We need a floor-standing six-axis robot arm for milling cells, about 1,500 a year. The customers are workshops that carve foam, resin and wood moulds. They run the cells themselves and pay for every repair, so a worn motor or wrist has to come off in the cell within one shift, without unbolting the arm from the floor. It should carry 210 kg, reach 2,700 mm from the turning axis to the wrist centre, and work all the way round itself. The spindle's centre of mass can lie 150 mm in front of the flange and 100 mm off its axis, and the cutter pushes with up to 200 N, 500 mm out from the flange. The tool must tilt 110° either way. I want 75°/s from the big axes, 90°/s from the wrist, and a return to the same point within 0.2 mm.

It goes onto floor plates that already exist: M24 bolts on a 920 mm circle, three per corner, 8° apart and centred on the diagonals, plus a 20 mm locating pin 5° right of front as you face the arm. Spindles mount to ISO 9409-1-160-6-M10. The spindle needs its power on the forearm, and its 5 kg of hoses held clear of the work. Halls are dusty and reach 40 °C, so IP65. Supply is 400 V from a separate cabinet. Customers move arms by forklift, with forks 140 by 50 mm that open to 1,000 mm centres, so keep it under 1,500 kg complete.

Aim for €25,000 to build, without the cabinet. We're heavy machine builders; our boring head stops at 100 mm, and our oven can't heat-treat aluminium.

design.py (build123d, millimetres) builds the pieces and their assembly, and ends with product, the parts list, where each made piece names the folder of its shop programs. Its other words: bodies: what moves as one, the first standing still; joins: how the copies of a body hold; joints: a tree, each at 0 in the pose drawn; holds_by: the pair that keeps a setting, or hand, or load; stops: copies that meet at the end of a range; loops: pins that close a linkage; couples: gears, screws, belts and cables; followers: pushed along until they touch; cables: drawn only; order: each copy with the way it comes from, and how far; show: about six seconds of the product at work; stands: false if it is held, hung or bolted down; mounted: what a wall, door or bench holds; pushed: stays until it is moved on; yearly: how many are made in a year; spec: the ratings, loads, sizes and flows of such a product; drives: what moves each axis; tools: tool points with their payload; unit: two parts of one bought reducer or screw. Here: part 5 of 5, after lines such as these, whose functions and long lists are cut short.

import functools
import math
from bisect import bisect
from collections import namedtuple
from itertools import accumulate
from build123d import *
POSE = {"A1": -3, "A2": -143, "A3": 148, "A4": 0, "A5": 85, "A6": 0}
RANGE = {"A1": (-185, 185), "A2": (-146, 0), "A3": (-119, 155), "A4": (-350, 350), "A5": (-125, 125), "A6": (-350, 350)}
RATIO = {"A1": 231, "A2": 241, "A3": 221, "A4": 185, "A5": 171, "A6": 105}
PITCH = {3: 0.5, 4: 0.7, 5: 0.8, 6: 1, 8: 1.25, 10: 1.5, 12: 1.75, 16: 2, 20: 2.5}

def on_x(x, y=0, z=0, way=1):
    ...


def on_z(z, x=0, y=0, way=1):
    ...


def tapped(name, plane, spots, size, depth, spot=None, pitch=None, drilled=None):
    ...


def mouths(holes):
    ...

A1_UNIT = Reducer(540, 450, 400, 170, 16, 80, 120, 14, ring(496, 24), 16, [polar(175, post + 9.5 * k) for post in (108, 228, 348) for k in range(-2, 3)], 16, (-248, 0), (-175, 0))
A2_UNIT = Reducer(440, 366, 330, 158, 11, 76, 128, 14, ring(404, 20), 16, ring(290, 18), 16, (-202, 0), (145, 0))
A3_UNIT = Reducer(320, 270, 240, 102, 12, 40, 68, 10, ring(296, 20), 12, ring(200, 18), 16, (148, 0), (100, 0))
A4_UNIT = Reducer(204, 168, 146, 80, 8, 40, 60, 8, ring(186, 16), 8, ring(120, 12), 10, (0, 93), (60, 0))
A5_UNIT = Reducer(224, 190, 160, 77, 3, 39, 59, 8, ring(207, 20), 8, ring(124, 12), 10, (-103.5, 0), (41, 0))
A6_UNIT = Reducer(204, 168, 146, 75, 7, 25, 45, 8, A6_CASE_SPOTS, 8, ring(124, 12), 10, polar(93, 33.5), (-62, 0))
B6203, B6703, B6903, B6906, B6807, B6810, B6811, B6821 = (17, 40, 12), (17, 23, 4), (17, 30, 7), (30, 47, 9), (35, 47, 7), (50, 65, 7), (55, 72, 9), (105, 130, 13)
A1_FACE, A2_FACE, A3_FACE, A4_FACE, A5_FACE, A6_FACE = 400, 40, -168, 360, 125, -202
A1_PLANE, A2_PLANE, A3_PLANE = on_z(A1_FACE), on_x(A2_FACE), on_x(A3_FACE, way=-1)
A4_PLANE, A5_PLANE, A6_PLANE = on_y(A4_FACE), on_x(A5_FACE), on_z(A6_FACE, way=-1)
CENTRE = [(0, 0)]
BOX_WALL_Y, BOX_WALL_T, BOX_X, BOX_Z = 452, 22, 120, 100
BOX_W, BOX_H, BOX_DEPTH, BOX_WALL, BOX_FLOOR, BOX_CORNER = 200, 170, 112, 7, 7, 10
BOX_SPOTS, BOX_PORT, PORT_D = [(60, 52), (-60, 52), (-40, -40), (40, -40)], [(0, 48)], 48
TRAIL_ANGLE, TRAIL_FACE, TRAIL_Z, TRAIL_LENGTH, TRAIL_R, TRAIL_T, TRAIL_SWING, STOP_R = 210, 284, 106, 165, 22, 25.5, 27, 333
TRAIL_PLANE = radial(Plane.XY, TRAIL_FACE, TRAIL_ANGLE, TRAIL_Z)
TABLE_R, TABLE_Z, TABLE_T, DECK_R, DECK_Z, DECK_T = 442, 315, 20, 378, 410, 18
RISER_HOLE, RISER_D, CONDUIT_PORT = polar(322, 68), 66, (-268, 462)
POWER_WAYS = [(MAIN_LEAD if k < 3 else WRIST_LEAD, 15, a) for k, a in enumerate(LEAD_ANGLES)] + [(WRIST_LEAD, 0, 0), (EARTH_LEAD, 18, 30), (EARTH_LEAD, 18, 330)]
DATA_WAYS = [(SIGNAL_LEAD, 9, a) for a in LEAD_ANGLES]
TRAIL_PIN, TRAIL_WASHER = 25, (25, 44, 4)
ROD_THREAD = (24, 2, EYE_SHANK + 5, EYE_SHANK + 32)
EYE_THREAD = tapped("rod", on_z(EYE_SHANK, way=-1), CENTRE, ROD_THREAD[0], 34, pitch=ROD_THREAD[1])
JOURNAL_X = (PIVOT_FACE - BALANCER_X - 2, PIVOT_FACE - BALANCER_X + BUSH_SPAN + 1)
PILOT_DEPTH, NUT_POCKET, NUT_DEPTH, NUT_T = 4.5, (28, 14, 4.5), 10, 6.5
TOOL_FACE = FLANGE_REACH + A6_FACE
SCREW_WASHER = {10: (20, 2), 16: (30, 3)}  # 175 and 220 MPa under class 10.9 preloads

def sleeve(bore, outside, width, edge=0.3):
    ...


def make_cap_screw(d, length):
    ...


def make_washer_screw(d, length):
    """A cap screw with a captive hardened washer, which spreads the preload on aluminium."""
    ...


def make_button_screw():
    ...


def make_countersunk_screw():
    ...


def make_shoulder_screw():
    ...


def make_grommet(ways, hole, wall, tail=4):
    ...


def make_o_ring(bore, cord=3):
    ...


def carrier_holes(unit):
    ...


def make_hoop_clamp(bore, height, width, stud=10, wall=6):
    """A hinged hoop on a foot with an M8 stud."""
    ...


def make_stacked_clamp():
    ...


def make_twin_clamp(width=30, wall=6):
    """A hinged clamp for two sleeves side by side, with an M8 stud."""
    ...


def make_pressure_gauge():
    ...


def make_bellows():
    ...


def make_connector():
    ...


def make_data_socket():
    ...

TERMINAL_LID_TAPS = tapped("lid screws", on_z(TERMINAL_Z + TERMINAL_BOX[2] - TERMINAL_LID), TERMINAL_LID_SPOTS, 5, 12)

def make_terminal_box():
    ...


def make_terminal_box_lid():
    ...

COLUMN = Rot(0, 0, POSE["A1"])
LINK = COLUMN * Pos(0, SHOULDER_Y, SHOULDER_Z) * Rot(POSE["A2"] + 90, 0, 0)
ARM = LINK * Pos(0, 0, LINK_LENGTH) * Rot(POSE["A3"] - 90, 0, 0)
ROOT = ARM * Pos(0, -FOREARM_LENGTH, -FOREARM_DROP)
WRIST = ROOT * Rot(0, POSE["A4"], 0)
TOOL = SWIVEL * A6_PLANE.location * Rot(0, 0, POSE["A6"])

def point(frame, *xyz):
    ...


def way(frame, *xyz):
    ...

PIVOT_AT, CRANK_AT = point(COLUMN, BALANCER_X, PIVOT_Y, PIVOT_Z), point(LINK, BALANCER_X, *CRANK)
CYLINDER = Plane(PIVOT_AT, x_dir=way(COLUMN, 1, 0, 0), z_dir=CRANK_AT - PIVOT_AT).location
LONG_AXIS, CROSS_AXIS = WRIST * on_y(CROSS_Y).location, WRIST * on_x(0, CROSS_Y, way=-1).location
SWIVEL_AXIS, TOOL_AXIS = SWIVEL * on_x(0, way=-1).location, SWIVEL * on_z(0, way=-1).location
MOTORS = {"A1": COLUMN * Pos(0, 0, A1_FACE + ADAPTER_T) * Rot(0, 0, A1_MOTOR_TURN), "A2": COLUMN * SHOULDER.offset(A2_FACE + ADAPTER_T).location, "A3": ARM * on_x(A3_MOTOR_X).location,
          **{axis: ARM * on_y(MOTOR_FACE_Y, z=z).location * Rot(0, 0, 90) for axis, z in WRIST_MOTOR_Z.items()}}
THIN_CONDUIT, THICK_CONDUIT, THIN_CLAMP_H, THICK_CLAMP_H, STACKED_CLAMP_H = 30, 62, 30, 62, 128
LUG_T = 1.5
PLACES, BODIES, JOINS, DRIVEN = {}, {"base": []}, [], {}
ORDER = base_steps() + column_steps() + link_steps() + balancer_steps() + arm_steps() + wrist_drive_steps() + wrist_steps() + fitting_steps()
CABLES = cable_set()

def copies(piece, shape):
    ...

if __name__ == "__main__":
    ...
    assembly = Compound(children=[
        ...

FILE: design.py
        *copies("Pressure gauge", make_pressure_gauge()),  # Pressure gauge
        *copies("Bellows", make_bellows()),  # Bellows
        *copies("Conduit clamp", make_hoop_clamp(THIN_CONDUIT + 2, THIN_CLAMP_H, 16)),  # Conduit clamp
        *copies("Harness clamp", make_hoop_clamp(THICK_CONDUIT + 3, THICK_CLAMP_H, 30)),  # Harness clamp
        *copies("Twin clamp", make_twin_clamp()),  # Twin clamp
        *copies("Stacked clamp", make_stacked_clamp()),  # Stacked clamp
        *copies("Power sleeve", make_grommet(POWER_WAYS, PORT_D + 0.6, BOX_FLOOR + BOX_WALL_T, 42)),  # Power sleeve
        *copies("Data sleeve", make_grommet(DATA_WAYS, PORT_D + 0.6, BOX_FLOOR + BOX_WALL_T, 42)),  # Data sleeve
        *copies("Conduit grommet", make_grommet([(THIN_CONDUIT, 0, 0)], 40, 3)),  # Conduit grommet
        *copies("Riser grommet", make_grommet([(56, 0, 0)], RISER_D, DECK_T)),  # Riser grommet
        *copies("Earth lug", sleeve(6.4, 12, LUG_T, 0)),  # Earth lug
        *copies("Blanking plug", sleeve(0, 8.1, 10, 0.5)),  # Blanking plug
        *copies("Base connector", make_connector()),  # Base connector
        *copies("Data socket", make_data_socket()),  # Data socket
        *copies("Terminal box", make_terminal_box()),  # Terminal box
        *copies("Terminal box lid", make_terminal_box_lid()),  # Terminal box lid
        *copies("Shoulder screw", make_shoulder_screw()),  # Shoulder screw
        *copies("Washer M24", sleeve(*TRAIL_WASHER, 0)),  # Washer M24
        *copies("Button screw M6x12", make_button_screw()),  # Button screw M6x12
        *copies("Countersunk screw M6x16", make_countersunk_screw()),  # Countersunk screw M6x16
        *copies("Cap screw M3x8", make_cap_screw(3, 8)),  # Cap screw M3x8
        *copies("Cap screw M4x8", make_cap_screw(4, 8)),  # Cap screw M4x8
        *copies("Cap screw M5x16", make_cap_screw(5, 16)),  # Cap screw M5x16
        *copies("Cap screw M6x10", make_cap_screw(6, 10)),  # Cap screw M6x10
        *copies("Cap screw M8x20", make_cap_screw(8, 20)),  # Cap screw M8x20
        *copies("Cap screw M8x25", make_cap_screw(8, 25)),  # Cap screw M8x25
        *copies("Cap screw M8x45", make_cap_screw(8, 45)),  # Cap screw M8x45
        *copies("Cap screw M10x25", make_cap_screw(10, 25)),  # Cap screw M10x25
        *copies("Cap screw M10x35", make_cap_screw(10, 35)),  # Cap screw M10x35
        *copies("Cap screw M10x40", make_cap_screw(10, 40)),  # Cap screw M10x40
        *copies("Cap screw M12x35", make_cap_screw(12, 35)),  # Cap screw M12x35
        *copies("Cap screw M12x55", make_cap_screw(12, 55)),  # Cap screw M12x55
        *copies("Cap screw M16x35", make_cap_screw(16, 35)),  # Cap screw M16x35
        *copies("Cap screw M16x60", make_cap_screw(16, 60)),  # Cap screw M16x60
        *copies("Cap screw M16x70", make_cap_screw(16, 70)),  # Cap screw M16x70
        *copies("Cap screw M16x80", make_cap_screw(16, 80)),  # Cap screw M16x80
        *copies("Cap screw M16x130", make_cap_screw(16, 130)),  # Cap screw M16x130
        *copies("O-ring 30x3", make_o_ring(30)),  # O-ring 30x3
        *copies("O-ring 100x3", make_o_ring(100)),  # O-ring 100x3
        *copies("O-ring 163x3", make_o_ring(163)),  # O-ring 163x3
        *copies("O-ring 185x3", make_o_ring(185)),  # O-ring 185x3
        *copies("O-ring 265x3", make_o_ring(265)),  # O-ring 265x3
        *copies("O-ring 361x3", make_o_ring(361)),  # O-ring 361x3
        *copies("O-ring 445x3", make_o_ring(445)),  # O-ring 445x3
        *copies("Painted screw M8x35", make_cap_screw(8, 35)),  # Painted screw M8x35
        *copies("Painted screw M12x30", make_cap_screw(12, 30)),  # Painted screw M12x30
        *copies("Painted screw M12x50", make_cap_screw(12, 50)),  # Painted screw M12x50
        *copies("Painted screw M16x60", make_cap_screw(16, 60)),  # Painted screw M16x60
        *copies("Painted screw M16x90", make_cap_screw(16, 90)),  # Painted screw M16x90
        *copies("Washer screw M10x35", make_washer_screw(10, 35)),  # Washer screw M10x35
        *copies("Washer screw M10x40", make_washer_screw(10, 40)),  # Washer screw M10x40
        *copies("Washer screw M16x70", make_washer_screw(16, 70)),  # Washer screw M16x70
    ])

# ---------------------------------------------------------------- the product
ORANGE, BLACK, ZINC, BLACKENED = "#e4571a paint", "black paint", "zinc steel", "blackened steel"
IRON, CAST_ALLOY, ALLOY, HARD_ALLOY = "ductile iron", "aluminium A356", "aluminium 6061-T6", "aluminium 7075-T6"
SHEET, MILD_STEEL, STEEL, TOUGH_STEEL = "steel DC01", "mild steel S235", "steel C45", "alloy steel 42CrMo4"


def made(folder, material, finish):
    return {"folder": folder, "material": material, "finish": finish}


def bought(name, material, finish, grams=None, threads=()):
    return {"bought": name, "material": material, "finish": finish, **({"grams": grams} if grams else {}), **({"threads": threads} if threads else {})}


def stud(d, pitch, length):
    return [{"male": True, "d": d, "pitch": pitch, "from": [0, 0, 0], "to": [0, 0, -length]}]


def sockets(*rows):
    return [{"male": False, "d": h.thread[0], "pitch": h.thread[1], "from": m.position, "to": point(m, 0, 0, -h.thread[2])} for h in rows for m in mouths(h)]


def hinge(name, on, moves, frame, limits=None):
    return {"name": name, "type": "hinge", "on": on, "moves": moves, "at": frame.position, "axis": way(frame), **({"range": limits} if limits else {})}


def main_axis(axis, on, moves, frame):
    return hinge(axis, on, moves, frame, [limit - POSE[axis] for limit in RANGE[axis]])


PIECES = {
    "Base frame": made("base_frame", IRON, ORANGE),
    "Rear skirt": made("rear_skirt", SHEET, BLACK),
    "Front skirt": made("front_skirt", SHEET, BLACK),
    "Connection box": made("connection_box", CAST_ALLOY, BLACK),
    "Box lid": made("box_lid", SHEET, BLACK),
    "Data lid": made("data_lid", SHEET, BLACK),
    "Glide shelf": made("glide_shelf", SHEET, ZINC),
    "Stop pin": made("stop_pin", TOUGH_STEEL, BLACKENED),
    "Zero pin": made("zero_pin", STEEL, BLACKENED),
    "Resolver board": made("resolver_board", "FR4", "green plastic"),
    "Trailing stop": made("trailing_stop", TOUGH_STEEL, BLACKENED),
    "Column": made("column", IRON, ORANGE),
    "Motor adapter": made("motor_adapter", ALLOY, "aluminium"),
    "Stop segment": made("stop_segment", IRON, BLACK),
    "Column cover": made("column_cover", SHEET, BLACK),
    "Right fork pocket": made("right_fork_pocket", MILD_STEEL, ZINC),
    "Left fork pocket": made("left_fork_pocket", MILD_STEEL, BLACK),
    "Right bracket": made("right_bracket", MILD_STEEL, ZINC),
    "Left bracket": made("left_bracket", MILD_STEEL, BLACK),
    "Gusset": made("gusset", MILD_STEEL, BLACK),
    "Spacer": made("spacer", STEEL, ZINC),
    "Cylinder barrel": made("cylinder_barrel", ALLOY, BLACK),
    "Cylinder cap": made("cylinder_cap", ALLOY, BLACK),
    "Cylinder head": made("cylinder_head", HARD_ALLOY, BLACK),
    "Piston rod": made("piston_rod", TOUGH_STEEL, "chrome"),
    "Piston": made("piston", STEEL, "nickel"),
    "Rod eye": made("rod_eye", STEEL, BLACKENED),
    "Trunnion": made("trunnion", TOUGH_STEEL, BLACK),
    "Trunnion retainer": made("trunnion_retainer", STEEL, BLACKENED),
    "Crank pin": made("crank_pin", TOUGH_STEEL, BLACKENED),
    "Link arm": made("link_arm", CAST_ALLOY, ORANGE),
    "Arm housing": made("arm_housing", CAST_ALLOY, ORANGE),
    "Motor plate": made("motor_plate", ALLOY, ORANGE),
    "Stand": made("stand", MILD_STEEL, BLACK),
    "Pole tab": made("pole_tab", MILD_STEEL, BLACK),
    "Hose pole": made("hose_pole", MILD_STEEL, BLACK),
    "A4 drive tube": made("a4_drive_tube", STEEL, "steel"),
    "A6 drive tube": made("a6_drive_tube", STEEL, "steel"),
    "A5 drive shaft": made("a5_drive_shaft", STEEL, "steel"),
    "Hollow shaft": made("hollow_shaft", STEEL, "steel"),
    "Cross shaft": made("cross_shaft", STEEL, "steel"),
    "A5 input shaft": made("a5_input_shaft", STEEL, "steel"),
    "A6 input shaft": made("a6_input_shaft", STEEL, "steel"),
    "A4 hub": made("a4_hub", STEEL, "steel"),
    "A6 hub": made("a6_hub", STEEL, "steel"),
    "Motor hub": made("motor_hub", STEEL, "steel"),
    "Hub carrier": made("hub_carrier", STEEL, "steel"),
    "Arm pulley": made("arm_pulley", "sintered steel", BLACKENED),
    "A6 pulley": made("a6_pulley", "sintered steel", BLACKENED),
    "A5 pulley": made("a5_pulley", "sintered steel", BLACKENED),
    "Wrist root": made("wrist_root", CAST_ALLOY, ORANGE),
    "Wrist body": made("wrist_body", CAST_ALLOY, ORANGE),
    "Swivel housing": made("swivel_housing", CAST_ALLOY, ORANGE),
    "Journal sleeve": made("journal_sleeve", STEEL, "steel"),
    "Bearing plate": made("bearing_plate", STEEL, "steel"),
    "Bearing cup": made("bearing_cup", STEEL, "steel"),
    "Cross cup": made("cross_cup", STEEL, "steel"),
    "Bearing cap": made("bearing_cap", ALLOY, ORANGE),
    "Cheek cover": made("cheek_cover", ALLOY, ORANGE),
    "Centring plug": made("centring_plug", ALLOY, ORANGE),
    "Tool flange": made("tool_flange", TOUGH_STEEL, BLACKENED),
    "Small mitre gear": bought("Zerol mitre gear m4 z14, case hardened, ground in matched pairs", "steel", "steel"),
    "Large mitre gear": bought("Zerol mitre gear m4 z22, case hardened, ground in matched pairs", "steel", "steel"),
    "Input seal": bought("radial shaft seal DIN 3760 50x72x8 FKM", "rubber FKM", "black rubber"),
    "Root seal": bought("radial shaft seal DIN 3760 60x80x8 FKM", "rubber FKM", "black rubber"),
    "Swivel seal": bought("radial shaft seal 105x130x7 FKM", "rubber FKM", "black rubber"),
    "Collar seal": bought("radial shaft seal DIN 3760 35x47x7 FKM", "rubber FKM", "black rubber"),
    "Tube seal": bought("radial shaft seal DIN 3760 32x45x7 FKM", "rubber FKM", "black rubber"),
    "Inner seal": bought("radial shaft seal 17x25x4 FKM with garter spring", "rubber FKM", "black rubber"),
    "Rod seal": bought("hydraulic rod lip seal 45x60x10", "rubber NBR", "black rubber"),
    "Back-up ring": {**bought("split back-up ring 45x60x1.5", "PTFE", "white plastic"), "flexible": True},
    "Piston seal": bought("hydraulic piston seal 70x60x10", "rubber NBR", "black rubber"),
    "Guide ring": {**bought("piston guide tape 5.6x1.5, cut to length", "PTFE", "grey plastic"), "flexible": True},
    "Large sealing cap": bought("gearbox end cap 100x10, steel in NBR", "rubber NBR", ORANGE, 90),
    "Arm sealing cap": bought("bore end cap 100x10, steel in NBR", "rubber NBR", "black rubber", 90),
    "Window plug": bought("rectangular sealing plug 44x68 with pull knob", "rubber NBR", ORANGE),
    "Hand hole plug": bought("round sealing plug 80 with pull knob", "rubber NBR", ORANGE),
    "Rod bush": bought("wrapped bronze-PTFE bush ISO 3547 45x50x40", "bronze", "bronze"),
    "Trunnion bush": bought("flanged bronze bush with grease pockets ISO 3547 80x85x50", "bronze", "bronze"),
    "Rear trunnion bush": bought("wrapped bronze bush with grease pockets ISO 3547 80x85x30", "bronze", "bronze"),
    "Arm belt": bought("high-power toothed belt HTD 560-8M-20, 8 mm pitch", "rubber CR", "black rubber"),
    "Wrist belt": bought("high-power toothed belt HTD 624-8M-15, 8 mm pitch", "rubber CR", "black rubber"),
    "Tension roller": bought("toothed tension roller HTD 8M, 22 teeth, 18 wide, with sealed ball bearing and eccentric hub", "steel", "steel", 220),
    "Roller spacer": bought("spacer sleeve 8.4x14x20", "steel", ZINC),
    "Slot nut": bought("slot nut M8 for a 14 slot, with spring ball", "steel", ZINC, threads=sockets(tapped("", on_z(NUT_T), CENTRE, 8, NUT_T))),
    "Coupling": bought("sleeve coupling, bore 24 with keyway, and involute spline m0.8 z19", "steel", "steel"),
    "Key": bought("parallel key DIN 6885 A 5x5x12", "steel", "steel"),
    "Low key": bought("parallel key DIN 6885-3 A 5x3x12", "steel", "steel"),
    "Bearing shim": bought("shim DIN 988 37x47, 0.5 nominal", "steel", "steel"),
    "Shaft shim": bought("shim DIN 988 17x24, 0.5 nominal", "steel", "steel"),
    "Support washer": bought("shim DIN 988 17x24x1", "steel", "steel"),
    "Snap ring": {**bought("circlip for bores, snap ring SB 47", "spring steel", BLACKENED), "flexible": True},
    "Circlip 17": bought("circlip DIN 471 17x1", "spring steel", BLACKENED),
    "Circlip 55": {**bought("circlip DIN 471 55x2", "spring steel", BLACKENED), "flexible": True},
    "Dowel": {"bought": "ISO2338 8x24"},
    "Diamond pin": bought("diamond locating pin 8x24, hardened and ground", "steel", "steel"),
    "Stop buffer": bought("polyurethane stop buffer 40x30 with M10 stud", "rubber", "black rubber", 70, stud(10, 1.5, 14)),

    "Elbow buffer": bought("polyurethane stop buffer 30x30 with M10 stud", "rubber", "black rubber", 45, stud(10, 1.5, 14)),
    "Wrist buffer": bought("polyurethane stop buffer 30x15 with M10 stud", "rubber", "black rubber", 28, stud(10, 1.5, 10)),
    "Gauge cartridge": bought("sealed mastering gauge cartridge M10 with protective cap, feeler 26", "steel", BLACKENED, 55, stud(10, 1.5, 10)),
    "Short gauge cartridge": bought("sealed mastering gauge cartridge M10 with protective cap, feeler 15", "steel", BLACKENED, 55, stud(10, 1.5, 10)),
    "Root plug": bought("screw plug M16x1.5 with a 70 sealing flange", "PA6", "black plastic", 25, stud(16, 1.5, 11)),
    "Charging valve": bought("self-closing charging and bleeding coupling M12x1.5, 630 bar, with cap and sealing ring", "steel", ZINC, 55, stud(12, 1.5, 10)),
    "Bursting plug": bought("bursting disc plug M16x1.5, 300 bar, with sealing ring", "steel", ZINC, 35, stud(16, 1.5, 12)),
    "Breather": bought("membrane vent plug M12x1.5, IP67", "stainless steel", "stainless steel", 20, stud(12, 1.5, 10)),
    "Tunnel drain": bought("labyrinth drain plug M12x1.5, IP66", "brass", ORANGE, 11, stud(12, 1.5, 10)),
    "Expansion vessel": bought("gear oil expansion vessel 160 cm3 with breather filter, M16x1.5 with sealing ring", "aluminium", "aluminium", 140, stud(16, 1.5, 12)),
    "Grease nipple": bought("grease nipple DIN 71412 A M10x1", "steel", ZINC, 8, stud(10, 1, 6)),
    "Oil plug": bought("magnetic screw plug DIN 908 M16x1.5 with sealing ring", "steel", ORANGE, 24, stud(16, 1.5, 12)),
    "Accumulator": bought("bladder accumulator 2.5 l, 330 bar, nitrogen at 108 bar, M22x1.5 with sealing ring", "steel", BLACK, 7200, stud(22, 1.5, -12)),
    "Accumulator strap": bought("accumulator clamp 108 with M8 stud", "steel", BLACK, 450, stud(8, 1.25, 8)),
    "Pressure gauge": bought("pressure gauge 50, 0 to 400 bar, M12x1.5 with sealing ring", "stainless steel", "stainless steel", 140, stud(12, 1.5, 10)),
    "Bellows": bought("rod bellows 45/64 x 177", "rubber NBR", "black rubber"),
    "Conduit clamp": bought("hinged conduit clamp 30 with M8 stud", "PA6", "black plastic", 30, stud(8, 1.25, 10)),
    "Harness clamp": bought("hinged conduit clamp 62 with M8 stud", "PA6", "black plastic", 85, stud(8, 1.25, 10)),
    "Twin clamp": bought("hinged twin conduit clamp 2 x 34 with M8 stud", "PA6", "black plastic", 70, stud(8, 1.25, 10)),
    "Stacked clamp": bought("stacked hinged conduit clamps 62 and 30 with M8 stud", "PA6", "black plastic", 115, stud(8, 1.25, 10)),
    "Power sleeve": bought("slit multi-cable grommet 48 for nine leads", "rubber NBR", "black rubber"),
    "Data sleeve": bought("slit multi-cable grommet 48 for six leads", "rubber NBR", "black rubber"),
    "Riser grommet": bought("grommet 56/66 for an 18 mm wall", "rubber NBR", "black rubber"),
    "Earth lug": bought("serrated ring lug M6 for 6 mm2", "copper", "copper"),
    "Blanking plug": bought("expanding sealing plug 8 x 10", "aluminium", ORANGE),
    "Conduit grommet": bought("grommet 30/40 for 3 mm sheet", "rubber NBR", "black rubber"),
    "Base connector": bought("heavy-duty connector, size 24 B bulkhead housing with a modular insert of 36 contacts and earth, 690 V 40 A", "aluminium", "grey paint", 380),
    "Data socket": bought("M23 signal connector, flange socket with 9 contacts, 24 V", "brass", "nickel", 60),
    "Terminal box": bought("terminal box 290x200x150 IP66", "steel", "#d5d8da paint", 2600, sockets(TERMINAL_LID_TAPS)),
    "Terminal box lid": bought("lid of terminal box 290x200", "steel", "#d5d8da paint", 750),
    "Shoulder screw": bought("shoulder screw ISO 7379 25x30, M20", "steel", BLACKENED, 300, stud(20, 2.5, 27)),
    "Washer M24": {"bought": "ISO7089 M24"},
    **{f"Washer screw M{d}x{length}": bought(f"socket head screw M{d}x{length} 10.9 with captive hardened washer", "steel", ORANGE, threads=stud(d, PITCH[d], length - SCREW_WASHER[d][1]))
       for d, length in ((10, 35), (10, 40), (16, 70))},
    "Button screw M6x12": {"bought": "ISO7380 M6x12"},
    "Countersunk screw M6x16": {"bought": "ISO10642 M6x16"},
    **{name: {"bought": f"ISO4762 {name.split()[-1]}", "finish": ORANGE if name.startswith("Painted") else BLACKENED} for name in PLACES if name.startswith(("Cap screw", "Painted screw"))},
    **{name: {"bought": f"ORING {name.split()[-1]}", "material": "rubber NBR"} for name in PLACES if name.startswith("O-ring")},
    # Tight seats take up normal clearance, so the ball bearings are C3; a 6903 has both rings tight and is C4.
    **{f"Bearing 6903 {part} ring": bought("sealed ball bearing 6903-2RS C4, 17x30x7", "bearing steel 100Cr6", "steel") for part in ("inner", "outer")},
    **{f"Bearing {name} {part} ring": bought(f"sealed ball bearing {name}-2RS C3, {size[0]}x{size[1]}x{size[2]}", "bearing steel 100Cr6", "steel")
       for name, size in (("6203", B6203), ("6703", B6703), ("6906", B6906), ("6807", B6807), ("6810", B6810), ("6811", B6811), ("6821", B6821)) for part in ("inner", "outer")},
    **{f"Bearing SL04 5008 {part} ring": bought("sealed full-complement roller bearing SL04 5008-PP, 40x68x38", "bearing steel 100Cr6", "steel") for part in ("inner", "outer")},
}
PIECES["Piston rod"]["threads"] = [{"male": True, "d": ROD_THREAD[0], "pitch": ROD_THREAD[1], "from": [0, 0, ROD_THREAD[2]], "to": [0, 0, ROD_THREAD[3]]}]
PIECES["Rod eye"]["threads"] = sockets(EYE_THREAD)
# unit, rated N m, and grams of case, carrier and input gear
REDUCERS = {"A1": (A1_UNIT, 9000, 52000, 96000, 1900), "A2": (A2_UNIT, 7000, 34000, 56000, 1800), "A3": (A3_UNIT, 5000, 13000, 27000, 1900),
            "A4": (A4_UNIT, 1400, 4200, 7400, 1000), "A5": (A5_UNIT, 1400, 5400, 9800, 260), "A6": (A6_UNIT, 1000, 4000, 8000, 230)}
for axis, (unit, torque, *grams) in REDUCERS.items():
    name = f"{axis} cycloidal reducer {RATIO[axis]}:1, {torque} N m, with angular-contact main bearings and output seal"
    PIECES[f"{axis} reducer case"] = bought(name, "steel", ORANGE, grams[0])
    PIECES[f"{axis} reducer carrier"] = bought(name, "steel", "steel", grams[1], sockets(*carrier_holes(unit)))
    PIECES[f"{axis} reducer input gear"] = bought(name, "steel", "steel", grams[2])
for size, name, grams in (("Main", "AC servomotor 400 V 5 kW, 27 N m, with resolver and 24 V holding brake 55 N m", (16500, 6200, 2400, 200)),
                          ("Wrist", "AC servomotor 400 V 2.5 kW, 11 N m, with resolver and 24 V holding brake 22 N m", (8200, 2500, 1000, 200))):
    for part, finish, mass in zip(("stator", "rotor", "brake", "resolver"), (BLACK, "steel", BLACKENED, "copper"), grams):
        PIECES[f"{size} motor {part}"] = bought(name, "steel", finish, mass)

# rated and peak N m at the joint, degrees a second
RATINGS = {"A1": (5300, 13000, 86), "A2": (5600, 14000, 84), "A3": (5000, 11000, 84), "A4": (1400, 3000, 100), "A5": (1400, 3000, 110), "A6": (800, 1800, 184)}

product = {
    "name": "Six-axis industrial robot arm for milling, 210 kg payload",
    "yearly": 1500,
    "pieces": PIECES,
    "bodies": BODIES,
    # Screws are class 10.9, torqued and set in thread lock, as is the rod's eye; gears, pulleys and couplings are keyed as well as pressed.
    # Lids, covers, motor flanges and housing joints are bedded in flange sealant, which is not drawn
    "joins": JOINS,
    "joints": [
        main_axis("A1", "base", "column", A1_PLANE.location),
        main_axis("A2", "column", "link", LINK * on_x(0).location),
        main_axis("A3", "link", "arm", ARM * on_x(A3_FACE).location),
        main_axis("A4", "arm", "wrist", ROOT * A4_PLANE.location),
        main_axis("A5", "wrist", "swivel", WRIST * on_x(0).location),
        main_axis("A6", "swivel", "flange", TOOL),
        hinge("A1 rotor", "column", "A1 rotor", MOTORS["A1"]),
        hinge("A2 rotor", "column", "A2 rotor", MOTORS["A2"]),
        hinge("A3 rotor", "arm", "A3 rotor", MOTORS["A3"]),
        hinge("A4 shaft", "arm", "A4 shaft", ROOT * A4_PLANE.location),
        hinge("A4 rotor", "arm", "A4 rotor", MOTORS["A4"]),
        hinge("A5 input", "wrist", "A5 input", SWIVEL_AXIS),
        hinge("A5 cross", "wrist", "A5 cross", CROSS_AXIS),
        hinge("A5 shaft", "wrist", "A5 shaft", LONG_AXIS),
        hinge("A6 input", "swivel", "A6 input", TOOL_AXIS),
        hinge("A6 idler", "swivel", "A6 idler", SWIVEL_AXIS),
        hinge("A6 cross", "wrist", "A6 cross", CROSS_AXIS),
        hinge("A6 shaft", "wrist", "A6 shaft", LONG_AXIS),
        hinge("A6 rotor", "arm", "A6 rotor", MOTORS["A6"]),
        hinge("trunnion", "column", "cylinder", CYLINDER * on_x(JOURNAL_X[0]).location, [-32, 3]),
        {"name": "stroke", "type": "slide", "on": "cylinder", "moves": "rod", "at": PIVOT_AT, "axis": way(CYLINDER), "range": [-92, 118]},
        {**hinge("trailing stop", "base", "trailing stop", TRAIL_PLANE.location, [0, 2 * TRAIL_SWING]), "holds_by": "load"},  # the column's pin throws it over, and its weight keeps it there
    ],
    "stops": [{"joint": "trailing stop", "at": 0, "between": ["Trailing stop-1", "Stop buffer-1"]}, {"joint": "trailing stop", "at": 2 * TRAIL_SWING, "between": ["Trailing stop-1", "Stop buffer-2"]}],
    "followers": [{"joint": "trailing stop", "between": ["Trailing stop-1", "Stop pin-1"], "pushed": True}],
    "loops": [{"between": ["rod", "link"], "at": CRANK_AT, "axis": way(COLUMN, 1, 0, 0)}],
    # A4 also turns the A5 and A6 motors, and A5 the A6 motor, by one turn in one; the controller allows for that, and these couples leave it out
    "couples": [
        *[{"follows": shaft, "drive": axis, "ratio": sign * RATIO[axis], "between": [f"{axis} reducer input gear-1", f"{axis} reducer {output}-1"], "unit": True}
          for axis, shaft, output, sign in (("A1", "A1 rotor", "carrier", 1), ("A2", "A2 rotor", "case", -1), ("A3", "A3 rotor", "carrier", -1),
                                            ("A4", "A4 shaft", "case", -1), ("A5", "A5 input", "case", 1), ("A6", "A6 input", "carrier", 1))],
        {"follows": "A4 rotor", "drive": "A4 shaft", "between": ["Arm pulley-3", "Arm pulley-1"], "belt": "Arm belt-1"},
        {"follows": "A5 cross", "drive": "A5 input", "between": ["A5 pulley-1", "A5 pulley-2"], "belt": "Wrist belt-2"},
        {"follows": "A5 shaft", "drive": "A5 cross", "ratio": -1, "between": ["Small mitre gear-2", "Small mitre gear-1"]},
        {"follows": "A6 idler", "drive": "A6 input", "ratio": -1, "between": ["Large mitre gear-3", "Large mitre gear-1"]},
        {"follows": "A6 cross", "drive": "A6 idler", "between": ["A6 pulley-1", "A6 pulley-2"], "belt": "Wrist belt-1"},
        {"follows": "A6 shaft", "drive": "A6 cross", "ratio": -1, "between": ["Large mitre gear-4", "Large mitre gear-2"]},
        {"follows": "A6 rotor", "drive": "A6 shaft", "between": ["Arm pulley-4", "Arm pulley-2"], "belt": "Arm belt-2"},
    ],
    # Rated torque is the motor's times the ratio, less 15 % in the main axes and 25 to 30 % in the wrist. A6 turns with A4 as well as with A5
    "drives": [{"joint": axis, "by": DRIVEN[axis], "rated": rated, "peak": peak, "speed": speed, "brake": True, **({"with": f"A{int(axis[1]) - 1}"} if axis > "A4" else {})} for axis, (rated, peak, speed) in RATINGS.items()],
    "tools": [{"on": "Tool flange-1", "at": point(TOOL, 0, 0, TOOL_FACE), "payload_kg": 210}],
    # Supply, all from the control cabinet, which is left out:
    #   motor connector: six amplifiers on a 600 V DC link from three-phase 400 V; A1 to A3 13 A lasting and 39 A peak on 4 mm2, A4 to A6 6 A and 20 A on 1.5 mm2;
    #   brakes 24 V, 6 A in all, from the cabinet's brake output, on two more cores of each power lead;
    #   data connector: 24 V 0.3 A for the resolver board, and its RS-422 link.
    # Each motor has a power lead (phases, earth, brake) and a resolver lead (excitation, sine, cosine, winding sensor) to J1 to J6 of the board.
    # Column, arm and terminal box are earthed through the power leads; base and link arm each have a lead and a screw of their own.
    # The spindle's lead runs from the motor connector to the terminal box; the spindle is left out.
    # The stop button is on the cabinet's pendant; its two channels cut the amplifiers and drop the brakes.
    "cables": CABLES,
    # The gear rooms are filled with oil last. The counterbalance is pinned on empty, its accumulator at 108 bar; with the link upright
    # it is bled at its charging valve and pumped up there to 120 bar, which takes 0.24 l more. The same valve lets it down.
    "order": ORDER,
    "show": [{"move": {"A1": -40, "A2": 78, "A3": -62, "A5": -16}, "seconds": 1.6},
             {"move": {"A1": 40, "A6": 80}, "seconds": 1.4},
             {"move": {"A1": 20, "A2": 98, "A3": -88, "A4": 70, "A5": -50, "A6": -60}, "seconds": 1.2},
             {"move": {"A1": -35, "A4": -60, "A6": 120}, "seconds": 1.6},
             {"move": {axis: 0 for axis in POSE}, "seconds": 1.8}],
    "stands": False,
    "mounted": ["Base frame-1"],
    # The watts are the motors' installed power.
    "spec": {"grams": 1266000 + 35000, "volts": 400, "watts": 22000, "ip": 65},
}
